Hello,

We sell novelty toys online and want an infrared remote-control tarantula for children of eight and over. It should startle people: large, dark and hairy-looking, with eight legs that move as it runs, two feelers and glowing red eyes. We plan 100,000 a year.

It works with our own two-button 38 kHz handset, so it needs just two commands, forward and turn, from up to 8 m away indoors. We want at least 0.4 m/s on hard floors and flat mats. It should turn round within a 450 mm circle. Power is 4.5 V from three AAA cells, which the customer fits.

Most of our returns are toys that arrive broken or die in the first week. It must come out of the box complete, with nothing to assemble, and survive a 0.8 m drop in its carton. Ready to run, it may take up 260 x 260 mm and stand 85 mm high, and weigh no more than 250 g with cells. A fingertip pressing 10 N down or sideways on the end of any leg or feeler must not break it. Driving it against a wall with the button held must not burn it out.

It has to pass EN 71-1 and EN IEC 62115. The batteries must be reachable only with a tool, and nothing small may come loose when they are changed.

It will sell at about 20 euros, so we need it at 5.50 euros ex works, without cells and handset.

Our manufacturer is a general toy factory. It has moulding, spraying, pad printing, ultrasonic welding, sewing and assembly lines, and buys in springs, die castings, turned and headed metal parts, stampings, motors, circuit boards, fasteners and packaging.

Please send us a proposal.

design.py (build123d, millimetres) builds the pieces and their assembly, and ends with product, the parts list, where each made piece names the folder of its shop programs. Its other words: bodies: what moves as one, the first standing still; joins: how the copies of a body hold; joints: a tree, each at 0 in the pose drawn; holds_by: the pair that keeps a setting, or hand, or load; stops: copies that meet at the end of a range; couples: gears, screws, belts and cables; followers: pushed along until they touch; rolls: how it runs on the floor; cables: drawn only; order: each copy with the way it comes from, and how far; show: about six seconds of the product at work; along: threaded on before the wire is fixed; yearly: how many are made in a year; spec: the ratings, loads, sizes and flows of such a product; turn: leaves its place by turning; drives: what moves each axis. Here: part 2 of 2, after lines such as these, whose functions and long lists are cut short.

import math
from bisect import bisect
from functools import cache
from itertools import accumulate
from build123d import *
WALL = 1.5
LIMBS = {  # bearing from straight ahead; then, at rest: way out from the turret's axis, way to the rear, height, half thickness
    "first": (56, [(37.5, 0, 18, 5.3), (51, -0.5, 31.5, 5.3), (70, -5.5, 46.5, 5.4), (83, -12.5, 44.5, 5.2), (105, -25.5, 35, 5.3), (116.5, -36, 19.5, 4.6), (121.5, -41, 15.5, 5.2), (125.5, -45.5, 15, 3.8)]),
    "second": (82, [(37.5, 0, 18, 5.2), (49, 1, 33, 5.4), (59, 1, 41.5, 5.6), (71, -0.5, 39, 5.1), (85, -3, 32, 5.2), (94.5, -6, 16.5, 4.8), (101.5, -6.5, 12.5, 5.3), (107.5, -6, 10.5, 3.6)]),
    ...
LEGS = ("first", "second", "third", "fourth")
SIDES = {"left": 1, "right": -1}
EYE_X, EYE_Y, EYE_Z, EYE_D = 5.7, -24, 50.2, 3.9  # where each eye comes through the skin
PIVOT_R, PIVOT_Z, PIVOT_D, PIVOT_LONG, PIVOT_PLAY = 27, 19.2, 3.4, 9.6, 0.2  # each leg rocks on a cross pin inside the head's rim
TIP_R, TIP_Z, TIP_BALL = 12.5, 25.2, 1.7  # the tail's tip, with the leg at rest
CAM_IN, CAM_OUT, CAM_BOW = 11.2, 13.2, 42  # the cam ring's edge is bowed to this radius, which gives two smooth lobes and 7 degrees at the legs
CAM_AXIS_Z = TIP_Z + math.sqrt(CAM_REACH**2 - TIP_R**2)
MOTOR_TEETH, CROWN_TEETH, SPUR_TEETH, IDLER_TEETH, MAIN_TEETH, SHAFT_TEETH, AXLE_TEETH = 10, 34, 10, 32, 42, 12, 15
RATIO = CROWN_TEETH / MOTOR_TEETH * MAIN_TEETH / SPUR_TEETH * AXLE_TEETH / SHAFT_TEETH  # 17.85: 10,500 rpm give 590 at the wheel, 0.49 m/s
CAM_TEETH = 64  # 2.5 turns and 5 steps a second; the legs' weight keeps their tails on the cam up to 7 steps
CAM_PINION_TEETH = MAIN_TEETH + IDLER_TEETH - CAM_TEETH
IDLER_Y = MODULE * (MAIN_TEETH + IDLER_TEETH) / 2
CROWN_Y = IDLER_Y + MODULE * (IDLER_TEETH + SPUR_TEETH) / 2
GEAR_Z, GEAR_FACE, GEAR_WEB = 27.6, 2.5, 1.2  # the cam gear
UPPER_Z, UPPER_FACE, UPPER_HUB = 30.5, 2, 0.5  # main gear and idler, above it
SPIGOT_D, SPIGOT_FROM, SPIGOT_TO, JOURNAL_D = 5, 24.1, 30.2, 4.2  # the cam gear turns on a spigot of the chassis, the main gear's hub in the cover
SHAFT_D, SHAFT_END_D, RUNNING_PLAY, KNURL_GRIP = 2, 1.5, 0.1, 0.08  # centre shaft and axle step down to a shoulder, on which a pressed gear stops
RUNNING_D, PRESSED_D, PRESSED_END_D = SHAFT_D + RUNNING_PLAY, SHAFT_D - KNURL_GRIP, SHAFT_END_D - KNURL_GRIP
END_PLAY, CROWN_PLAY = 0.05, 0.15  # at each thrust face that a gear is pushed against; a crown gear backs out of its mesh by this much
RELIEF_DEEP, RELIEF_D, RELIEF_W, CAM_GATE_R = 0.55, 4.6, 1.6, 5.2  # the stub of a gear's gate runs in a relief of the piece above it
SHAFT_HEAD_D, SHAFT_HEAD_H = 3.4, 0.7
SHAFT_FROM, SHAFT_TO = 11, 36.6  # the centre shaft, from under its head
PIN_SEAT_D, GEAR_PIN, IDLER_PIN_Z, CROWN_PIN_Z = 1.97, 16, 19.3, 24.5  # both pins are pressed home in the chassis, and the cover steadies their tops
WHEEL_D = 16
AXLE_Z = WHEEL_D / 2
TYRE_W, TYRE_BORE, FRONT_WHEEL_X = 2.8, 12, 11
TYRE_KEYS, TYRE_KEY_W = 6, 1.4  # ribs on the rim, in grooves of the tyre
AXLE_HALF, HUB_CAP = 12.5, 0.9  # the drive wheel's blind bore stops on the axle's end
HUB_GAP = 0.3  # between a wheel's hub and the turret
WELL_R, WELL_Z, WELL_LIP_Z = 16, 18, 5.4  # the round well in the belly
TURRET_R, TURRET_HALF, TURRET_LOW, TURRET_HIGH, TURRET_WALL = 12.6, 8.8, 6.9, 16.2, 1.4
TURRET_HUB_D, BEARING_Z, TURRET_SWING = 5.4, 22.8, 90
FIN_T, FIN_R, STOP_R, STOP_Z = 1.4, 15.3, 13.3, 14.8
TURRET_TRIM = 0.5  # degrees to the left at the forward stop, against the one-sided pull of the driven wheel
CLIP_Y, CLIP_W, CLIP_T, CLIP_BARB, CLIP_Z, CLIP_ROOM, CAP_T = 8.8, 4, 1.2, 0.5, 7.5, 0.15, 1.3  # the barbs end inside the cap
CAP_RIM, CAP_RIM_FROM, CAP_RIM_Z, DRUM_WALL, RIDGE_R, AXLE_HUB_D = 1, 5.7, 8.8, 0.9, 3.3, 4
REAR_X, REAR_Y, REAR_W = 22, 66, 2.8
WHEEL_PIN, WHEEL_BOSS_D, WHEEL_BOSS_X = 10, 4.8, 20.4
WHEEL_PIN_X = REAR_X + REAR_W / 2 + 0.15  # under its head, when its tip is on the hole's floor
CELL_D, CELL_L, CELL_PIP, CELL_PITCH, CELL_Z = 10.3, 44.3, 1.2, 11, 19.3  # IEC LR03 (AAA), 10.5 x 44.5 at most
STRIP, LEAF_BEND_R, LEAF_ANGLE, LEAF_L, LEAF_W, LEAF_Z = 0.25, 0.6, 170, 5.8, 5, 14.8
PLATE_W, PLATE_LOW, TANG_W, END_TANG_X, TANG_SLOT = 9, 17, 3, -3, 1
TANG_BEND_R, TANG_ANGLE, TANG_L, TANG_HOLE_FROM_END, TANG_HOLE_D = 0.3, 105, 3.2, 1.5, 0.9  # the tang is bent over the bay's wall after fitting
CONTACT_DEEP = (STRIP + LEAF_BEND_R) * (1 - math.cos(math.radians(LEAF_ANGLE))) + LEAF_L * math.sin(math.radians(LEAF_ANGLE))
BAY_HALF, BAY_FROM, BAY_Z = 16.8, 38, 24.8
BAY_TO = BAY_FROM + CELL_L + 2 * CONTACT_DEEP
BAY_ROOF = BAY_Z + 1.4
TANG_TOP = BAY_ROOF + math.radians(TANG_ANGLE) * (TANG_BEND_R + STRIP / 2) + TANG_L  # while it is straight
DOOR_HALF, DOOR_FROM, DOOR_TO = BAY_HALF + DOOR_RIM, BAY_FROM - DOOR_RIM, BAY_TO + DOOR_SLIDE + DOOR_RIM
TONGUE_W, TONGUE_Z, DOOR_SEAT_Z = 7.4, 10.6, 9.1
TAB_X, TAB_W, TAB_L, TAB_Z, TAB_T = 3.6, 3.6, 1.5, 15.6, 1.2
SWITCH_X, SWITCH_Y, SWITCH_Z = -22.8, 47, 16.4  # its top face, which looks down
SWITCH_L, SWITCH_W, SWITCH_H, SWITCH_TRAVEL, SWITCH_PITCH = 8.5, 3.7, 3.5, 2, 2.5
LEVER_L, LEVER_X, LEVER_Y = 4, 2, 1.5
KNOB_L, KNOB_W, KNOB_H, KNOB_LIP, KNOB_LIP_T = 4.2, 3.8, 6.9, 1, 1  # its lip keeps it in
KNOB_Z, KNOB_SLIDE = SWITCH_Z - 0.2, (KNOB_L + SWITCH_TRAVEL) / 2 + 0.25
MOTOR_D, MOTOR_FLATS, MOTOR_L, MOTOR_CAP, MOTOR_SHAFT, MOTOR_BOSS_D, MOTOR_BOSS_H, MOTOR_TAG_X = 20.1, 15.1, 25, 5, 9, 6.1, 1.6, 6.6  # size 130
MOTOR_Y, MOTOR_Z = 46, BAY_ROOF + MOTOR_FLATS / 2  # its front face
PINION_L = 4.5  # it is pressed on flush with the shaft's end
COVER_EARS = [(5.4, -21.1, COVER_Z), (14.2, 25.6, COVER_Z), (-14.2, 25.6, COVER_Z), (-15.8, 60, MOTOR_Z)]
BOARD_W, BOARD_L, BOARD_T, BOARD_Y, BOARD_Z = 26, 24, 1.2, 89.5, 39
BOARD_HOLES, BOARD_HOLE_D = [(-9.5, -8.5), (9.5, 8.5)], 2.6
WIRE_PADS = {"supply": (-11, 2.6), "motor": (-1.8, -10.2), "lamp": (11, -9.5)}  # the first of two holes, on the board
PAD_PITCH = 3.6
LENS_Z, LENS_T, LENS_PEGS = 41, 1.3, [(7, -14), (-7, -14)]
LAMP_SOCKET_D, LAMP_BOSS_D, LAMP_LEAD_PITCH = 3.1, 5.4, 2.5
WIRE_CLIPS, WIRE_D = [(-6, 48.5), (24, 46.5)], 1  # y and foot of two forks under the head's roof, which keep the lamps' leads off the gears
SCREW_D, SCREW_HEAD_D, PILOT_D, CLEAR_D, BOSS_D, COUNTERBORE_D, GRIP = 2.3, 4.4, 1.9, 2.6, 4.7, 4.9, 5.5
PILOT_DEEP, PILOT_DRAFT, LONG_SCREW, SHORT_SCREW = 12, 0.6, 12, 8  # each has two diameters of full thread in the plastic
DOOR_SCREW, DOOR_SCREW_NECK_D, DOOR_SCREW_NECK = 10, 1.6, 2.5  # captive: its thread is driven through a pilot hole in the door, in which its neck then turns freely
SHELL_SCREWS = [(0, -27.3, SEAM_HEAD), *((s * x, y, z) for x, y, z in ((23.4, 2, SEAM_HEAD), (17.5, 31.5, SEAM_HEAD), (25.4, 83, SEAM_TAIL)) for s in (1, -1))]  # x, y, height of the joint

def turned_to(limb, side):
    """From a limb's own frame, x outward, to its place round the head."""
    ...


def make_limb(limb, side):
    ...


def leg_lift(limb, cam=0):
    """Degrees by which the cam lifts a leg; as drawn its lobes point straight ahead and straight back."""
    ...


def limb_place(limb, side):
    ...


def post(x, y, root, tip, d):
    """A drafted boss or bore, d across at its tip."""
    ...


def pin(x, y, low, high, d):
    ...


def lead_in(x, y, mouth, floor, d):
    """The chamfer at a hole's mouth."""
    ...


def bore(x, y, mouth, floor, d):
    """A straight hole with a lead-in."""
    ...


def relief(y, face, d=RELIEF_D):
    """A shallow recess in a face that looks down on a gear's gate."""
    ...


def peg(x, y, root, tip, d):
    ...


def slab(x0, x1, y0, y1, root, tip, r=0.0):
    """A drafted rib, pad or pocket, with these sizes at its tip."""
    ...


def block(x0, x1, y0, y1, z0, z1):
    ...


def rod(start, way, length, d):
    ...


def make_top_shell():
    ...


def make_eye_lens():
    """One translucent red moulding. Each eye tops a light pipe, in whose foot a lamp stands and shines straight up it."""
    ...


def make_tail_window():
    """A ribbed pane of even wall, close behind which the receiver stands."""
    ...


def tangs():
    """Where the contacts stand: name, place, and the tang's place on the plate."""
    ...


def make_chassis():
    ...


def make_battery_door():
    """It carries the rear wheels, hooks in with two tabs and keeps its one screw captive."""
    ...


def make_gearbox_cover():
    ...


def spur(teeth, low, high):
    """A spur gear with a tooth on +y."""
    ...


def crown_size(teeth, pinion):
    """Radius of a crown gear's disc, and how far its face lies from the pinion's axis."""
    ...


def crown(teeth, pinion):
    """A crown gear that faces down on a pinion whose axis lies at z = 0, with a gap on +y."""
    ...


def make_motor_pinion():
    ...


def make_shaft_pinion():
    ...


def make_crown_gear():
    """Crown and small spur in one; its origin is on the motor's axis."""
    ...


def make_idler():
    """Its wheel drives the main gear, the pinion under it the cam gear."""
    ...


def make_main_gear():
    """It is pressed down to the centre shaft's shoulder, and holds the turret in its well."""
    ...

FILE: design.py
def make_cam_gear():
    """The large gear, with the ring under it that presses the legs' tails down in turn: a wave runs along each side, and the first legs step against each other, as do the fourth."""
    top, hub_top, hub_low = GEAR_FACE - GEAR_WEB, UPPER_Z - END_PLAY - GEAR_Z, SPIGOT_FROM + 0.15 - GEAR_Z
    with BuildPart() as gear:
        add(post(0, 0, 0, -5, 2 * CAM_OUT))
        add(rod((0, -20, CAM_AXIS_Z - GEAR_Z), (0, 1, 0), 40, 2 * CAM_BOW), mode=Mode.INTERSECT)
        add(spur(CAM_TEETH, 0, GEAR_FACE))
        add(post(0, 0, -6, top, 2 * CAM_IN), mode=Mode.SUBTRACT)
        add([post(0, 0, hub_top, hub_low, SPIGOT_D + 2.8), pin(0, 0, GEAR_FACE, hub_top, 2 * CAM_GATE_R + RELIEF_W)])
        add([post(0, 0, -6, hub_top, SPIGOT_D + 0.15), lead_in(0, 0, hub_low, hub_top, SPIGOT_D + 0.3)], mode=Mode.SUBTRACT)
    return gear.part


def make_axle_crown():
    """It is pressed up to the axle's shoulder, and its hub thrusts against the turret's wall."""
    face, end = crown_size(AXLE_TEETH, SHAFT_TEETH)[1], TURRET_HALF - TURRET_WALL + 0.1 - CROWN_PLAY
    with BuildPart() as gear:
        add(crown(AXLE_TEETH, SHAFT_TEETH))
        add(post(0, 0, face + 0.5, end, AXLE_HUB_D))
        add(bore(0, 0, face, end, PRESSED_END_D), mode=Mode.SUBTRACT)
    return gear.part


def make_headed_pin(length, shoulder=None):
    """A 2 mm steel shaft, knurled where plastic is pressed on; its head is under z = 0."""
    with BuildPart() as shaft:
        with BuildSketch(Plane.XZ):
            Polygon(*pin_profile(length, shoulder), align=None)
        revolve(axis=Axis.Z)
    return shaft.part


def pin_profile(length, shoulder=None):
    head, r, end = SHAFT_HEAD_D / 2, SHAFT_D / 2, (SHAFT_END_D if shoulder else SHAFT_D) / 2
    step = [(r, shoulder), (end, shoulder + r - end)] if shoulder else []
    return [(0, -SHAFT_HEAD_H), (head - 0.25, -SHAFT_HEAD_H), (head, 0.25 - SHAFT_HEAD_H), (head, 0), (r, 0), *step, (end, length - 0.4), (end - 0.2, length), (0, length)]


CENTRE_SHAFT = (SHAFT_TO - SHAFT_FROM, UPPER_Z - SHAFT_FROM)  # length and shoulder, from under the head
AXLE = (2 * AXLE_HALF, AXLE_HALF + crown_size(AXLE_TEETH, SHAFT_TEETH)[1])


def make_centre_shaft():
    return make_headed_pin(*CENTRE_SHAFT)


def make_axle():
    return make_headed_pin(*AXLE)


def make_wheel_pin():
    return make_headed_pin(WHEEL_PIN)


# ---------------------------------------------------------------- turret and wheels
def turret_form(wall, low, high):
    return post(0, 0, low, high, 2 * (TURRET_R - wall)) & slab(wall - TURRET_HALF, TURRET_HALF - wall, -20, 20, low, high)


def clip_windows():
    return [slab(-CLIP_W / 2 - 0.2, CLIP_W / 2 + 0.2, s * CLIP_Y, s * (CLIP_Y + 1.2), TURRET_HIGH + 1, CLIP_Z) for s in (1, -1)]


def axle_seat():
    """Open below; the left one takes the axle's thin end."""
    seats = [(s, d + RUNNING_PLAY) for s, d in ((1, SHAFT_END_D), (-1, SHAFT_D))]
    return [rod((s * 5, 0, AXLE_Z), (s, 0, 0), 7, d).fuse(block(s * 5, s * 12, -d / 2, d / 2, 5, AXLE_Z)) for s, d in seats]


def make_turret():
    under, tip = TURRET_HIGH - TURRET_WALL, TURRET_LOW - CAP_T + 0.1
    with BuildPart() as turret:
        add(turret_form(0, TURRET_LOW, TURRET_HIGH))
        add(slab(-FIN_T / 2, FIN_T / 2, TURRET_R - 1, FIN_R, TURRET_LOW, TURRET_HIGH))  # meets the two stops in the well
        add([post(0, 0, TURRET_HIGH, WELL_Z - 0.05, 7.6), peg(0, 0, TURRET_HIGH, BEARING_Z - 0.05, TURRET_HUB_D)])
        add(turret_form(TURRET_WALL, TURRET_LOW - 1, under), mode=Mode.SUBTRACT)
        for s in (1, -1):  # clips for the cap
            add(slab(-CLIP_W / 2, CLIP_W / 2, s * (CLIP_Y - CLIP_T), s * (CLIP_Y + 0.1), under + 0.5, tip))
            barb = [(CLIP_Y, CLIP_Z), (CLIP_Y + CLIP_BARB + 0.1, CLIP_Z), (CLIP_Y + CLIP_BARB + 0.1, CLIP_Z - 0.5), (CLIP_Y, tip)]
            add(Solid.extrude(Face(Wire.make_polygon([(-CLIP_W / 2, s * y, z) for y, z in barb])), (CLIP_W, 0, 0)))
        add([*clip_windows(), *axle_seat(), relief(0, under), bore(0, 0, under + RELIEF_DEEP, BEARING_Z, RUNNING_D)], mode=Mode.SUBTRACT)
    return turret.part


def drum(r, x0, x1):
    """A drafted drum round the axle."""
    return Solid.revolve(Face(Wire.make_polygon([(x0 - 0.15, 0, AXLE_Z), (x0, 0, AXLE_Z + r), (x1, 0, AXLE_Z + r), (x1 + 0.15, 0, AXLE_Z)])), 360, Axis((0, 0, AXLE_Z), (1, 0, 0)))


def crown_room():
    """Radius and ends of the room in which the axle's crown turns."""
    disc, face = crown_size(AXLE_TEETH, SHAFT_TEETH)
    return disc + 0.25, face - 1.4, face + GEAR_WEB + 0.3


def cap_hollows():
    return drum(*crown_room()).fuse(drum(AXLE_HUB_D / 2 + 0.35, 4, TURRET_HALF - TURRET_WALL + 0.1))


def barb_pockets():
    return [block(-CLIP_W / 2 - 0.15, CLIP_W / 2 + 0.15, s * (CLIP_Y - CLIP_T - 0.7), s * (CLIP_Y + CLIP_BARB + 0.35), 0, CLIP_Z + CLIP_ROOM) for s in (1, -1)]


def make_turret_cap():
    """It shuts the axle in and covers the crown gear, 2.1 above the floor. Its rim stands in the turret, and the barbs catch in two pockets."""
    r, x0, x1 = crown_room()
    rim = turret_form(TURRET_WALL, TURRET_LOW, CAP_RIM_Z) - turret_form(TURRET_WALL + CAP_RIM, CAP_RIM_Z + 1, TURRET_LOW - 1) - block(-10, 10, -CAP_RIM_FROM, CAP_RIM_FROM, 0, 12)
    with BuildPart() as cap:
        add(turret_form(0, TURRET_LOW, TURRET_LOW - CAP_T))
        add([drum(r + DRUM_WALL, x0 - 1.1, x1 + 1.1), drum(RIDGE_R, 0.3 - TURRET_HALF, TURRET_HALF - 0.3)])
        split(bisect_by=Plane.XY.offset(TURRET_LOW), keep=Keep.BOTTOM)
        add(rim)
        add([slab(-CLIP_W / 2 - 1.2, CLIP_W / 2 + 1.2, s * CAP_RIM_FROM, s * (TURRET_R - TURRET_WALL - 0.7), TURRET_LOW, CAP_RIM_Z) for s in (1, -1)])
        add(block(TURRET_HALF - TURRET_WALL, TURRET_HALF, -SHAFT_END_D / 2 + 0.1, SHAFT_END_D / 2 - 0.1, TURRET_LOW, TURRET_LOW + (SHAFT_D - SHAFT_END_D) / 2))  # under the axle's thin end
        add([cap_hollows(), *barb_pockets()], mode=Mode.SUBTRACT)
        add([block(-CLIP_W / 2 - 0.15, CLIP_W / 2 + 0.15, s * (CLIP_Y - CLIP_T - 0.7), s * (CLIP_Y + 0.05), 0, 12) for s in (1, -1)], mode=Mode.SUBTRACT)
    return cap.part


def make_front_wheel(hole, capped=False):
    """A dished wheel along z, its outer face up; the tyre is stretched over the rim, against a flange."""
    r, half, hub, axle_end = TYRE_BORE / 2, TYRE_W / 2, TURRET_HALF + HUB_GAP - FRONT_WHEEL_X, AXLE_HALF - FRONT_WHEEL_X
    with BuildPart() as wheel:
        with BuildSketch(Plane.XZ):
            Polygon((0, hub), (2.3, hub), (2.3, 0.2), (r - 1.2, 0.2), (r - 1.2, -half), (r, -half), (r, half - 0.9), (r + 0.7, half - 0.9), (r + 0.7, half), (0, half), align=None)
        revolve(axis=Axis.Z)
        with PolarLocations(r, TYRE_KEYS):
            Box(1.2, TYRE_KEY_W, TYRE_W)
        if capped:
            add(peg(0, 0, half, axle_end + HUB_CAP, 3.8))
            add(bore(0, 0, hub, axle_end, hole), mode=Mode.SUBTRACT)
        else:
            add(bore(0, 0, half, hub, hole), mode=Mode.SUBTRACT)
    return wheel.part


def make_drive_wheel():
    return make_front_wheel(PRESSED_END_D, capped=True)


def make_loose_wheel():
    return make_front_wheel(RUNNING_D + 0.1)


def make_tyre():
    r, half = TYRE_BORE / 2 * 0.975, TYRE_W / 2  # it is stretched onto the rim
    with BuildPart() as tyre:
        with BuildSketch(Plane.XZ) as section:
            Polygon((r, -half), (WHEEL_D / 2, -half), (WHEEL_D / 2, half), (r + 0.86, half), (r + 0.86, half - 0.9), (r, half - 0.9), align=None)
            fillet(section.vertices().group_by(Axis.X)[-1], 0.8)
        revolve(axis=Axis.Z)
        with PolarLocations(TYRE_BORE / 2, TYRE_KEYS):
            Box(1.2, TYRE_KEY_W, TYRE_W, mode=Mode.SUBTRACT)
    return tyre.part


def make_rear_wheel():
    half = REAR_W / 2
    with BuildPart() as wheel:
        with BuildSketch(Plane.XZ) as section:
            Polygon((1.1, -half), (2.4, -half), (2.4, 0), (WHEEL_D / 2 - 1.8, 0), (WHEEL_D / 2 - 1.8, -half), (WHEEL_D / 2, -half), (WHEEL_D / 2, half), (1.1, half), align=None)
            fillet(section.vertices().group_by(Axis.X)[-1], 1)
        revolve(axis=Axis.Z)
        add(lead_in(0, 0, half, -half, 2.2), mode=Mode.SUBTRACT)
    return wheel.part


# ---------------------------------------------------------------- electrics
def folded(x, wide, at, way, r, angle, length):
    """Strip that leaves the plate at height `at`, down (-1) to its front or up (1) to its back, through a bend and on straight."""
    turn, middle = math.radians(angle), (STRIP + r if way < 0 else -r, at)
    on_bend = lambda radius, a: Vector(middle[0] + way * radius * math.cos(a), middle[1] + way * radius * math.sin(a))
    run = Vector(-math.sin(turn), math.cos(turn)) * way * length
    with BuildPart() as strip:
        with BuildSketch(Plane.YZ.offset(x - wide / 2)):
            with BuildLine():
                inner, outer = (ThreePointArc(*(on_bend(radius, a) for a in (0, turn / 2, turn))) for radius in (r, r + STRIP))
                Polyline(inner @ 1, inner @ 1 + run, outer @ 1 + run, outer @ 1)
                Line(inner @ 0, outer @ 0)
            make_face()
        extrude(amount=wide)
    return strip.part


def make_contact(leaves, tang, fitted=True):
    """A plate with a solder tang above and a folded leaf for each cell; its back lies on y = 0."""
    hole = Plane((tang, 0, TANG_TOP - TANG_HOLE_FROM_END), z_dir=(0, 1, 0))
    if fitted:
        hole = Pos(0, -TANG_BEND_R, BAY_ROOF) * Rot(TANG_ANGLE, 0, 0) * Pos(tang, TANG_BEND_R, TANG_L - TANG_HOLE_FROM_END) * Rot(90, 0, 0)
    leaf_strips = [folded(x, LEAF_W, LEAF_Z, -1, LEAF_BEND_R, LEAF_ANGLE, LEAF_L) for x in leaves]
    tang_strip = [folded(tang, TANG_W, BAY_ROOF, 1, TANG_BEND_R, TANG_ANGLE, TANG_L)] * fitted
    with BuildPart() as contact:
        with BuildSketch(Plane.XZ):
            Polygon(*contact_outline(leaves, tang, LEAF_Z, BAY_ROOF if fitted else TANG_TOP), align=None)
        extrude(amount=-STRIP)
        add(leaf_strips + tang_strip)
        with Locations(hole):
            Cylinder(TANG_HOLE_D / 2, 3 * STRIP, mode=Mode.SUBTRACT)
    return contact.part


def contact_outline(leaves, tang, low, high):
    left, right = leaves[0] - PLATE_W / 2, leaves[-1] + PLATE_W / 2
    fingers = [p for x in leaves for p in ((x - LEAF_W / 2, PLATE_LOW), (x - LEAF_W / 2, low), (x + LEAF_W / 2, low), (x + LEAF_W / 2, PLATE_LOW))]
    top = [(right, BAY_Z), (tang + TANG_W / 2, BAY_Z), (tang + TANG_W / 2, high), (tang - TANG_W / 2, high), (tang - TANG_W / 2, BAY_Z), (left, BAY_Z)]
    return [(left, PLATE_LOW), *fingers, (right, PLATE_LOW), *dict.fromkeys(top)]


BRIDGE, END = ([-CELL_PITCH / 2, CELL_PITCH / 2], 0), ([0], END_TANG_X)


def make_bridge_contact():
    return make_contact(*BRIDGE)


def make_end_contact():
    return make_contact(*END)


def make_receiver_board():
    with BuildPart() as board:
        with BuildSketch():
            Rectangle(BOARD_W, BOARD_L)
            with Locations(*BOARD_HOLES):
                Circle(BOARD_HOLE_D / 2, mode=Mode.SUBTRACT)
        extrude(amount=BOARD_T)
    return board.part


def make_switch_knob():
    """Its open end is up, on z = 0."""
    with BuildPart() as knob:
        add(slab(-KNOB_W / 2, KNOB_W / 2, -KNOB_L / 2, KNOB_L / 2, 0, -KNOB_H, 0.6))
        add(block(0, KNOB_W / 2 + KNOB_LIP, 0.7 - KNOB_L / 2, KNOB_L / 2 - 0.7, -KNOB_LIP_T, 0))
        add(slab(-LEVER_Y / 2 + 0.02, LEVER_Y / 2 - 0.02, -LEVER_X / 2 + 0.02, LEVER_X / 2 - 0.02, 0, -LEVER_L), mode=Mode.SUBTRACT)
    return knob.part


# ---------------------------------------------------------------- bought parts
def make_motor():
    with BuildPart() as motor:
        for top, length, less in ((0, MOTOR_L - MOTOR_CAP, 0), (MOTOR_CAP - MOTOR_L, MOTOR_CAP, 1)):
            with BuildSketch(Plane.XY.offset(top)):
                Circle((MOTOR_D - less) / 2)
                Rectangle(MOTOR_D + 1, MOTOR_FLATS - less, mode=Mode.INTERSECT)
            extrude(amount=-length)
        fillet(motor.faces().sort_by(Axis.Z)[-1].edges(), 0.9)
        add([pin(0, 0, 0, MOTOR_BOSS_H, MOTOR_BOSS_D), pin(0, 0, -MOTOR_L - 1.5, -MOTOR_L, MOTOR_BOSS_D)])
        add([block(s * MOTOR_TAG_X - 0.2, s * MOTOR_TAG_X + 0.2, -1, 1, -MOTOR_L - 3, -MOTOR_L) for s in (1, -1)])
        add(pin(0, 0, -2.6, 2.6, SHAFT_D + 0.04), mode=Mode.SUBTRACT)
    return motor.part


def make_motor_shaft():
    with BuildPart() as shaft:
        add(pin(0, 0, -2.5, MOTOR_SHAFT, SHAFT_D))
        chamfer(shaft.edges().group_by(Axis.Z)[-1], 0.2)
    return shaft.part


def make_capacitor():
    """A ceramic disc that stands on the motor's tags, in the motor's coordinates."""
    z = -MOTOR_L - 1.6
    with BuildPart() as capacitor:
        add(pin(0, 6.4, z - 1, z + 1, 4.4))
        fillet(capacitor.edges().filter_by(GeomType.CIRCLE), 0.7)
        for s in (1, -1):
            add([rod((0, 5.6, z), (s, 0, 0), MOTOR_TAG_X + 0.3, 0.5), rod((s * MOTOR_TAG_X, 1, z), (0, 1, 0), 4.6, 0.45)])
    return capacitor.part


def make_switch_body():
    with BuildPart() as body:
        add(block(0.2 - SWITCH_L / 2, SWITCH_L / 2 - 0.2, 0.2 - SWITCH_W / 2, SWITCH_W / 2 - 0.2, 0, SWITCH_H))
        add(block(-SWITCH_L / 2, SWITCH_L / 2, -SWITCH_W / 2, SWITCH_W / 2, 0.8, SWITCH_H))
        with Locations((0, 0, SWITCH_H)):
            Box(LEVER_X + SWITCH_TRAVEL + 0.2, LEVER_Y + 0.2, 2, mode=Mode.SUBTRACT)
        with Locations(*[(k * SWITCH_PITCH, 0, -1.2) for k in (-1, 0, 1)]):
            Box(0.6, 0.4, 4)
    return body.part


def make_switch_lever():
    with BuildPart() as lever:
        with Locations((-SWITCH_TRAVEL / 2, 0, SWITCH_H - 0.95)):
            Box(LEVER_X, LEVER_Y, LEVER_L + 0.95, align=(Align.CENTER, Align.CENTER, Align.MIN))
    return lever.part


def make_lamp():
    with BuildPart() as lamp:
        add([pin(0, 0, 0, 1, 3.8), pin(0, 0, 1, 3.66, 3), Solid.make_sphere(1.5, Plane((0, 0, 3.66)), 0, 90)])
        add([block(s * 1, s * 1.5, -0.25, 0.25, -4, 0) for s in (1, -1)])
    return lamp.part


def make_cell():
    with BuildPart() as cell:
        add(pin(0, 0, 0, CELL_L - CELL_PIP, CELL_D))
        chamfer(cell.edges().filter_by(GeomType.CIRCLE), 0.4)
        add(pin(0, 0, CELL_L - CELL_PIP, CELL_L, 3.7))
    return cell.part


def make_dowel(length):
    with BuildPart() as dowel:
        add(pin(0, 0, 0, length, SHAFT_D))
        chamfer(dowel.edges().filter_by(GeomType.CIRCLE), 0.2)
    return dowel.part


def make_screw(length, neck=0):
    r = SCREW_D / 2
    shank = [(r, -neck - 0.3), (DOOR_SCREW_NECK_D / 2, -neck), (DOOR_SCREW_NECK_D / 2, 0)] if neck else [(r, 0)]
    with BuildPart() as screw:
        with BuildSketch(Plane.XZ):
            Polygon((0, -length), (0.25, -length), (r, 1.84 - length), *shank, (SCREW_HEAD_D / 2, 0), (SCREW_HEAD_D / 2, 1.1), (1.45, 1.9), (0, 1.9), align=None)
        revolve(axis=Axis.Z)
        with Locations((0, 0, 1.9)):
            Box(2.4, 0.55, 2, mode=Mode.SUBTRACT)
            Box(0.55, 2.4, 2, mode=Mode.SUBTRACT)
    return screw.part


# ---------------------------------------------------------------- places
def along_axle(x, way=1, y=0):
    return Plane((x, y, AXLE_Z), x_dir=(0, 1, 0), z_dir=(way, 0, 0)).location


def cell_place(k):
    """The outer cells point their plus forward, the middle one back."""
    return Pos(k * CELL_PITCH, BAY_TO - CONTACT_DEEP if k else BAY_FROM + CONTACT_DEEP, CELL_Z) * Rot(90 if k else -90, 0, 0)


ON_MOTOR = Pos(0, MOTOR_Y, MOTOR_Z) * Rot(90, 0, 0)
ON_SWITCH = Plane((SWITCH_X, SWITCH_Y, SWITCH_Z + SWITCH_H), x_dir=(0, -1, 0), z_dir=(0, 0, -1)).location
HEAD_DOWN = Rot(180, 0, 0)
TRIMMED = Rot(0, 0, TURRET_TRIM)

if __name__ == "__main__":
    tyre, rear_wheel, wheel_pin, cell, lamp = make_tyre(), make_rear_wheel(), make_wheel_pin(), make_cell(), make_lamp()
    bridge, end_contact, long_screw, short_screw = make_bridge_contact(), make_end_contact(), make_screw(LONG_SCREW), make_screw(SHORT_SCREW)
    assembly = Compound(children=[
        Pos() * make_chassis(),  # Chassis-1
        Pos() * make_top_shell(),  # Top shell-1
        Pos() * make_eye_lens(),  # Eye lens-1
        Pos() * make_tail_window(),  # Tail window-1
        limb_place("first", "left") * make_limb("first", "left"),  # Left first leg-1
        limb_place("second", "left") * make_limb("second", "left"),  # Left second leg-1
        limb_place("third", "left") * make_limb("third", "left"),  # Left third leg-1
        limb_place("fourth", "left") * make_limb("fourth", "left"),  # Left fourth leg-1
        limb_place("palp", "left") * make_limb("palp", "left"),  # Left palp-1
        limb_place("first", "right") * make_limb("first", "right"),  # Right first leg-1
        limb_place("second", "right") * make_limb("second", "right"),  # Right second leg-1

        limb_place("third", "right") * make_limb("third", "right"),  # Right third leg-1
        limb_place("fourth", "right") * make_limb("fourth", "right"),  # Right fourth leg-1
        limb_place("palp", "right") * make_limb("palp", "right"),  # Right palp-1
        ON_MOTOR * make_motor(),  # Motor-1
        ON_MOTOR * make_motor_shaft(),  # Motor shaft-1
        ON_MOTOR * make_capacitor(),  # Motor capacitor-1
        ON_MOTOR * Pos(0, 0, MOTOR_SHAFT - PINION_L) * make_motor_pinion(),  # Motor pinion-1
        Pos(0, CROWN_Y, MOTOR_Z) * make_crown_gear(),  # Crown gear-1
        Pos(0, CROWN_Y, CROWN_PIN_Z) * make_dowel(GEAR_PIN),  # Crown pin-1
        Pos(0, IDLER_Y, UPPER_Z) * make_idler(),  # Idler-1
        Pos(0, IDLER_Y, IDLER_PIN_Z) * make_dowel(GEAR_PIN),  # Idler pin-1
        Pos(0, 0, GEAR_Z) * make_cam_gear(),  # Cam gear-1
        Pos(0, 0, UPPER_Z) * make_main_gear(),  # Main gear-1
        Pos(0, 0, SHAFT_FROM) * make_centre_shaft(),  # Centre shaft-1
        TRIMMED * Pos(0, 0, SHAFT_FROM) * Rot(0, 0, 90) * make_shaft_pinion(),  # Shaft pinion-1
        Pos() * make_gearbox_cover(),  # Gearbox cover-1
        TRIMMED * make_turret(),  # Turret-1
        TRIMMED * make_turret_cap(),  # Turret cap-1
        TRIMMED * along_axle(-AXLE_HALF) * make_axle(),  # Axle-1
        TRIMMED * along_axle(0) * make_axle_crown(),  # Axle crown-1
        TRIMMED * along_axle(FRONT_WHEEL_X) * make_drive_wheel(),  # Drive wheel-1
        TRIMMED * along_axle(-FRONT_WHEEL_X, -1) * make_loose_wheel(),  # Loose wheel-1
        *[TRIMMED * along_axle(s * FRONT_WHEEL_X, s) * tyre for s in SIDES.values()],  # Tyre
        Pos() * make_battery_door(),  # Battery door-1
        *[along_axle(s * REAR_X, s, REAR_Y) * rear_wheel for s in SIDES.values()],  # Rear wheel
        *[along_axle(s * WHEEL_PIN_X, -s, REAR_Y) * wheel_pin for s in SIDES.values()],  # Wheel pin
        *[cell_place(k) * cell for k in (-1, 0, 1)],  # Cell
        *[at * bridge for kind, at, _ in tangs() if kind == "bridge"],  # Bridge contact
        *[at * end_contact for kind, at, _ in tangs() if kind == "end"],  # End contact
        ON_SWITCH * make_switch_body(),  # Switch body-1
        ON_SWITCH * make_switch_lever(),  # Switch lever-1
        Pos(SWITCH_X, SWITCH_Y + SWITCH_TRAVEL / 2, KNOB_Z) * make_switch_knob(),  # Switch knob-1
        Pos(0, BOARD_Y, BOARD_Z) * make_receiver_board(),  # Receiver board-1
        *[Pos(s * EYE_X, EYE_Y, LENS_Z - LENS_T - 1) * Rot(0, 0, 90) * lamp for s in SIDES.values()],  # Eye lamp
        *[Pos(x, y, z - GRIP) * HEAD_DOWN * long_screw for x, y, z in SHELL_SCREWS],  # Shell screw
        *[Pos(x, y, z + WALL) * short_screw for x, y, z in COVER_EARS],  # Cover screw
        *[Pos(x, BOARD_Y + y, BOARD_Z + BOARD_T) * short_screw for x, y in BOARD_HOLES],  # Board screw
        Pos(0, CROWN_Y, DOOR_SEAT_Z) * HEAD_DOWN * make_screw(DOOR_SCREW, DOOR_SCREW_NECK),  # Door screw-1
    ])


# ---------------------------------------------------------------- the product
def limb_name(limb, side):
    return f"{side.capitalize()} {limb}{' leg' * (limb in LEGS)}"


def made(name, material, finish, **more):
    return {name: {"folder": name.lower().replace(" ", "_"), "material": material, "finish": finish, **more}}


def hinge(name, on, at, axis, **more):
    return {"name": name, "type": "hinge", "on": on, "moves": name, "at": list(at), "axis": list(axis), **more}


def leg_hinge(limb, side):
    pivot = Plane(turned_to(limb, side) * Pos(PIVOT_R, 0, PIVOT_Z))
    reach = [round(lift - leg_lift(limb), 1) for lift in (0, leg_lift(limb, LIMBS[limb][0]))]
    return hinge(f"{side} {limb} leg", "body", pivot.origin, -pivot.y_dir, range=reach)


def put(way, travel, *copies):
    return {"put": list(copies), "from": list(way), "travel": travel}


def hook_in(limb, side):
    """A leg goes in tilted up, its tail slid under the cam; then its pin is lowered into the seat."""
    frame = Plane(turned_to(limb, side))
    turn = {"at": list(frame.from_local_coords((TIP_R + 1, 0, PIVOT_Z + 0.7))), "axis": list(-frame.y_dir), "angle": 16}
    return {"put": [limb_name(limb, side) + "-1"], "turn": turn, "path": [list(frame.x_dir * 9), [0, 0, 40]]}


def copies(name, count):
    return [f"{name}-{k + 1}" for k in range(count)]


def wire(colour, *way):
    return {"d": WIRE_D, "finish": f"{colour} plastic", "through": [["body", list(at), list(toward)] for at, toward in way]}


def pad(name, k, top=False):
    """One of the two holes that a pair of wires is soldered into."""
    x, y = WIRE_PADS[name]
    return (x + k * PAD_PITCH * (name == "motor"), BOARD_Y + y + k * PAD_PITCH * (name != "motor"), BOARD_Z + BOARD_T * top)


def lamp_lead(side, k):
    """The end of a lamp's anode (0) or cathode (1)."""
    return (SIDES[side] * EYE_X, EYE_Y + (0.5 - k) * LAMP_LEAD_PITCH, LENS_Z - LENS_T - 4.5)


UP, DOWN, LEFT, RIGHT, AHEAD, BACK = (0, 0, 1), (0, 0, -1), (1, 0, 0), (-1, 0, 0), (0, -1, 0), (0, 1, 0)
AXLE_LEFT, AXLE_RIGHT = (tuple(Plane(TRIMMED).x_dir * s) for s in SIDES.values())
FLOCK, BLACK, GEAR = "#17151a paint", "black plastic", "#2a2a2c plastic"
MOTOR, SWITCH = "small brushed DC motor 130, 4.5 V, 12000 rpm", "slide switch SPDT, 8.5 x 3.7, 2 mm travel, lever 4"
LEG_PAIRS = [(limb, side) for limb in LEGS for side in SIDES]
SWITCH_PIN_Z, TANG_Z, TANG_OUT, TAG_Y = SWITCH_Z + SWITCH_H + 3, BAY_ROOF - 0.2, TANG_L - 0.2, MOTOR_Y + MOTOR_L + 2.8

product = {
    "name": "Infrared remote-control tarantula",
    "yearly": 100000,
    "pieces": {
        **made("Chassis", "ABS", FLOCK),
        **made("Top shell", "ABS", FLOCK),
        **{name: piece for limb in LIMBS for side in SIDES for name, piece in made(limb_name(limb, side), "ABS", FLOCK).items()},
        **made("Eye lens", "PS", "#7d1f2d plastic"),
        **made("Tail window", "PC", "#2b1a22 plastic"),
        **made("Gearbox cover", "ABS", BLACK),
        **made("Battery door", "ABS", BLACK),
        **made("Motor pinion", "acetal (POM)", "white plastic"),
        **made("Crown gear", "PA6", "white plastic"),
        **made("Idler", "acetal (POM)", GEAR),
        **made("Cam gear", "PA6", GEAR),
        **made("Main gear", "PA6", GEAR),
        **made("Shaft pinion", "acetal (POM)", "white plastic"),
        **made("Axle crown", "PA6", GEAR),
        **made("Turret", "acetal (POM)", BLACK),
        **made("Turret cap", "ABS", BLACK),
        **made("Drive wheel", "acetal (POM)", "dark red plastic"),
        **made("Loose wheel", "acetal (POM)", "dark red plastic"),
        **made("Tyre", "TPE", "black rubber"),
        **made("Rear wheel", "ABS", BLACK),
        **made("Switch knob", "ABS", "red plastic"),
        **made("Centre shaft", "cold-heading steel C10C", "nickel"),
        **made("Axle", "cold-heading steel C10C", "nickel"),
        **made("Wheel pin", "cold-heading steel C10C", "nickel"),
        **made("Bridge contact", "phosphor bronze", "nickel", flexible=True, set=True),
        **made("End contact", "phosphor bronze", "nickel", flexible=True, set=True),
        **made("Receiver board", "FR4", "green plastic"),
        "Motor": {"bought": MOTOR, "material": "steel", "finish": "zinc steel", "grams": 16.6},
        "Motor shaft": {"bought": MOTOR, "material": "steel", "finish": "steel", "grams": 0.27},
        "Motor capacitor": {"bought": "ceramic disc capacitor 100 nF 50 V", "material": "ceramic", "finish": "#c8642d plastic", "grams": 0.15},
        "Switch body": {"bought": SWITCH, "material": "zinc steel", "finish": "zinc steel", "grams": 0.3},
        "Switch lever": {"bought": SWITCH, "material": "pom", "finish": BLACK, "grams": 0.03},
        "Eye lamp": {"bought": "LED 3", "finish": "red plastic"},
        "Cell": {"bought": "CELL AAA"},
        **{name: {"bought": f"ISO2338 {SHAFT_D}x{GEAR_PIN}"} for name in ("Idler pin", "Crown pin")},
        "Shell screw": {"bought": f"TAPPING {SCREW_D}x{LONG_SCREW}"},
        **{name: {"bought": f"TAPPING {SCREW_D}x{SHORT_SCREW}"} for name in ("Cover screw", "Board screw")},
        "Door screw": {
            "bought": f"captive pan-head tapping screw {SCREW_D} x {DOOR_SCREW}, necked under the head", "material": "steel", "finish": "zinc steel", "grams": 0.45,
            "threads": [{"male": True, "d": SCREW_D, "pitch": -1, "from": [0, 0, -DOOR_SCREW_NECK], "to": [0, 0, -DOOR_SCREW]}],
        },
    },
    "bodies": {
        "body": ["Chassis-1"],
        "turret": ["Turret-1", "Turret cap-1"],
        "drive axle": ["Axle-1", "Axle crown-1", "Drive wheel-1", "Tyre-1"],
        "loose wheel": ["Loose wheel-1", "Tyre-2"],
        "centre shaft": ["Centre shaft-1", "Shaft pinion-1", "Main gear-1"],
        "cam": ["Cam gear-1"],
        "idler": ["Idler-1"],
        "crown gear": ["Crown gear-1"],
        "motor": ["Motor shaft-1", "Motor pinion-1"],
        "left rear wheel": ["Rear wheel-1"],
        "right rear wheel": ["Rear wheel-2"],
        "switch": ["Switch lever-1", "Switch knob-1"],
        **{f"{side} {limb} leg": [limb_name(limb, side) + "-1"] for limb, side in LEG_PAIRS},
    },
    "joins": [
        ["Motor pinion-1", "Motor shaft-1", "press"],
        ["Motor capacitor-1", "Motor-1", "solder"],
        *[[name, "Chassis-1", "stake"] for name in (*copies("Bridge contact", 2), *copies("End contact", 2))],
        *[[name, "Centre shaft-1", "press"] for name in ("Shaft pinion-1", "Main gear-1")],
        *[[name, "Axle-1", "press"] for name in ("Axle crown-1", "Drive wheel-1")],
        ["Tyre-1", "Drive wheel-1", "press"],
        ["Tyre-2", "Loose wheel-1", "press"],
        ["Turret cap-1", "Turret-1", "snap"],
        *[[name, "Battery door-1", "press"] for name in copies("Wheel pin", 2)],
        ["Switch knob-1", "Switch lever-1", "press"],
        *[[name, "Chassis-1", "press"] for name in ("Idler pin-1", "Crown pin-1")],
        *[[name, "Eye lens-1", "glue"] for name in copies("Eye lamp", 2)],
        ["Eye lens-1", "Top shell-1", "glue"],
        ["Tail window-1", "Top shell-1", "glue"],
    ],
    "joints": [
        # Only the left wheel is driven. Running forward, its pull and the crown's reaction hold the turret at 0; in reverse they swing it to the other stop, and the toy turns clockwise.
        hinge("turret", "body", (0, 0, WELL_Z + 2), UP, range=[0, TURRET_SWING]),
        hinge("drive axle", "turret", (0, 0, AXLE_Z), AXLE_LEFT),
        hinge("loose wheel", "turret", (TRIMMED * along_axle(-FRONT_WHEEL_X)).position, AXLE_LEFT),
        hinge("centre shaft", "body", (0, 0, UPPER_Z), UP),
        hinge("cam", "body", (0, 0, GEAR_Z), UP),
        hinge("idler", "body", (0, IDLER_Y, UPPER_Z), UP),
        hinge("crown gear", "body", (0, CROWN_Y, MOTOR_Z), UP),
        hinge("motor", "body", (0, MOTOR_Y, MOTOR_Z), BACK),
        *[hinge(f"{side} rear wheel", "body", (s * REAR_X, REAR_Y, AXLE_Z), LEFT) for side, s in SIDES.items()],
        *[leg_hinge(limb, side) for limb, side in LEG_PAIRS],  # the cam's stroke; a hand can lift a leg a little further
        {"name": "switch", "type": "slide", "on": "body", "moves": "switch", "at": [SWITCH_X, SWITCH_Y, SWITCH_Z], "axis": list(AHEAD), "range": [0, SWITCH_TRAVEL], "holds_by": ["Switch lever-1", "Switch body-1"]},
    ],
    "stops": [{"joint": "turret", "at": at, "between": ["Turret-1", "Chassis-1"]} for at in (0, TURRET_SWING)],
    "couples": [
        # With the turret at a stop. While it swings, the axle's crown also rolls round the pinion
        {"follows": "centre shaft", "drive": "drive axle", "ratio": -AXLE_TEETH / SHAFT_TEETH, "between": ["Shaft pinion-1", "Axle crown-1"]},
        {"follows": "idler", "drive": "centre shaft", "ratio": -MAIN_TEETH / IDLER_TEETH, "between": ["Idler-1", "Main gear-1"]},
        {"follows": "cam", "drive": "idler", "ratio": -CAM_PINION_TEETH / CAM_TEETH, "between": ["Cam gear-1", "Idler-1"]},
        {"follows": "crown gear", "drive": "idler", "ratio": -IDLER_TEETH / SPUR_TEETH, "between": ["Crown gear-1", "Idler-1"]},
        {"follows": "motor", "drive": "crown gear", "ratio": -CROWN_TEETH / MOTOR_TEETH, "between": ["Motor pinion-1", "Crown gear-1"]},
    ],
    "followers": [{"joint": f"{side} {limb} leg", "between": [limb_name(limb, side) + "-1", "Cam gear-1"], "toward": -1} for limb, side in LEG_PAIRS],
    # On these cells the motor gives 0.6 mN m at its best and 2.4 at stall; four meshes pass on 65% of it.
    "drives": [{"joint": "drive axle", "by": ["Motor-1", "Motor shaft-1"], "rated": round(0.0006 * RATIO * 0.65, 3), "peak": round(0.0024 * RATIO * 0.65, 3), "speed": round(10500 * 6 / RATIO)}],
    "rolls": {"along": list(AHEAD), "wheels": [["drive axle", "Tyre-1"], ["loose wheel", "Tyre-2"], ["left rear wheel", "Rear wheel-1"], ["right rear wheel", "Rear wheel-2"]], "driven_by": "drive axle"},
    # One rail: 4.5 V from three AAA cells, 0.27 A running and 0.8 A at stall, through the slide switch in the plus lead to J1. F1 holds 0.3 A and trips at 0.6, so it cuts off a stalled motor; Q5 guards against reversed cells.
    # Motor: H-bridge Q1 to Q4 (4 A), red and black leads from J2. Eye lamps: 8 mA each through R1, red and white leads from J3, with a loop in the abdomen that lets the shells lie side by side.
    # The infrared receiver U2 stands on the board close behind the tail window and feeds the decoder U1. The handset and U1's program are left out
    "cables": [
        wire("red", ((END_TANG_X - CELL_PITCH, BAY_FROM - TANG_OUT, TANG_Z), UP), ((-18, 39.5, 33), (-0.7, 0.7, 0)), ((SWITCH_X, SWITCH_Y - SWITCH_PITCH, SWITCH_PIN_Z), DOWN)),
        wire("red", ((SWITCH_X, SWITCH_Y, SWITCH_PIN_Z), (0.3, 0, 1)), ((-21, 56, 31), BACK), ((-18, 80, 31), (0.3, 1, 0)), (pad("supply", 0), UP)),
        wire("black", ((CELL_PITCH - END_TANG_X, BAY_TO + TANG_OUT, TANG_Z), UP), ((8, 90, 32), RIGHT), ((-5, 92.5, 33), RIGHT), (pad("supply", 1), UP)),
        *[
            wire(colour, ((s * MOTOR_TAG_X, TAG_Y, MOTOR_Z), (s, 0, 0)), ((s * 15, 72.5, 40.5), UP), ((s * 8, 74, 47.5), (-s, 0.4, 0)), (pad("motor", k, True), DOWN))
            for k, (colour, s) in enumerate((("red", -1), ("black", 1)))
        ],
        *[
            wire(
                colour, (pad("lamp", k, True), UP), ((2, 84, 55 + 2 * k), RIGHT), ((-17, 72, 56 + 2 * k), AHEAD), ((0, 59, 57 + 2 * k), LEFT), ((12, 48, 54 + 2 * k), AHEAD),
                *[((0, y, z + 1 + 1.2 * k), AHEAD) for y, z in WIRE_CLIPS[::-1]], ((0, -12.5, 43 + 0.4 * k), (0.3 - 0.6 * k, -0.2, -1)), (lamp_lead(side, k), (SIDES[side] * 0.5, -1, 0)),
            )
            for k, (colour, side) in enumerate((("red", "left"), ("white", "right")))
        ],
        *[wire(colour, (lamp_lead("left", k), RIGHT), ((0, EYE_Y + 2 - 1.4 * k, LENS_Z - 6), RIGHT), (lamp_lead("right", k), RIGHT)) for k, colour in enumerate(("red", "white"))],
    ],
    "order": [
        {"put": ["Chassis-1"]},
        put(DOWN, 30, *copies("Bridge contact", 2), *copies("End contact", 2)),
        {"group": "switch", "steps": [{"put": ["Switch body-1", "Switch lever-1"]}, put(DOWN, 10, "Switch knob-1")]},
        put(UP, 30, "@switch"),
        put(UP, 25, "Idler pin-1", "Crown pin-1"),
        {"group": "shaft", "steps": [{"put": ["Centre shaft-1"]}, put(UP, 28, "Shaft pinion-1")]},
        {"group": "turret", "steps": [{"put": ["Turret-1"]}, put(DOWN, 35, "@shaft")]},
        put(DOWN, 40, "@turret"),
        put(UP, 30, "Cam gear-1"),
        put(UP, 20, "Idler-1"),
        put(UP, 15, "Main gear-1"),  # the turret is still open below, and the shaft's head stands on the press's anvil
        {"group": "loose wheel", "steps": [{"put": ["Loose wheel-1"]}, put(AXLE_LEFT, 8, "Tyre-2")]},
        {"group": "drive wheel", "steps": [{"put": ["Drive wheel-1"]}, put(AXLE_RIGHT, 8, "Tyre-1")]},
        {"group": "axle", "steps": [{"put": ["Axle-1"]}, put(AXLE_LEFT, 30, "@loose wheel"), put(AXLE_LEFT, 15, "Axle crown-1"), put(AXLE_LEFT, 8, "@drive wheel")]},
        put(DOWN, 18, "@axle"),
        put(DOWN, 10, "Turret cap-1"),
        *[hook_in(limb, side) for limb, side in LEG_PAIRS],  # the main gear keeps the cam down, and each leg stays by its own weight
        put(UP, 40, *[limb_name("palp", side) + "-1" for side in SIDES]),
        {"group": "motor", "steps": [{"put": ["Motor-1", "Motor shaft-1"]}, put(AHEAD, 10, "Motor pinion-1"), put(UP, 10, "Motor capacitor-1")]},
        put(UP, 25, "@motor"),
        put(UP, 25, "Crown gear-1"),
        put(UP, 30, "Gearbox cover-1"),
        put(UP, 25, *copies("Cover screw", len(COVER_EARS))),
        put(UP, 15, "Receiver board-1"),
        put(UP, 15, *copies("Board screw", len(BOARD_HOLES))),
        {"group": "top", "steps": [{"put": ["Top shell-1"]}, put(DOWN, 40, "Eye lens-1", "Tail window-1"), put(DOWN, 30, *copies("Eye lamp", 2))]},
        put(UP, 45, "@top"),
        put(DOWN, 40, *copies("Shell screw", len(SHELL_SCREWS))),
        put(DOWN, 25, *copies("Cell", 3)),
        {"group": "door", "steps": [{"put": ["Battery door-1"]}, put(LEFT, 8, "Rear wheel-1"), put(LEFT, 14, "Wheel pin-1"), put(RIGHT, 8, "Rear wheel-2"), put(RIGHT, 14, "Wheel pin-2")]},
        {"put": ["@door"], "turn": {"at": [0, DOOR_TO, TAB_Z - 1], "axis": list(LEFT), "angle": 13}, "path": [[0, -1.3, -0.2], [0, 0, -25]]},
        put(DOWN, 15, "Door screw-1"),
    ],
    "show": [
        {"move": {"switch": SWITCH_TRAVEL}, "seconds": 0.4},
        {"light": True, "seconds": 0.4},
        {"move": {"drive axle": 1260}, "seconds": 3, "steady": True},
        {"move": {"turret": TURRET_SWING}, "seconds": 0.4},
        {"move": {"turret": 0}, "seconds": 0.4},
        {"move": {"drive axle": 1800}, "seconds": 1.2, "steady": True},
    ],
    "spec": {
        "size": [230, 220, 75], "grams": 170, "volts": 4.5,
        "loads": [  # a fingertip on the end of the longest leg and of a palp
            {"on": limb_name(limb, "left") + "-1", "newtons": 10, "way": list(way), "at": list((limb_place(limb, "left") * Pos(LIMBS[limb][1][-2][:3])).position)}
            for limb in ("first", "palp") for way in (DOWN, LEFT)
        ],
    },
}
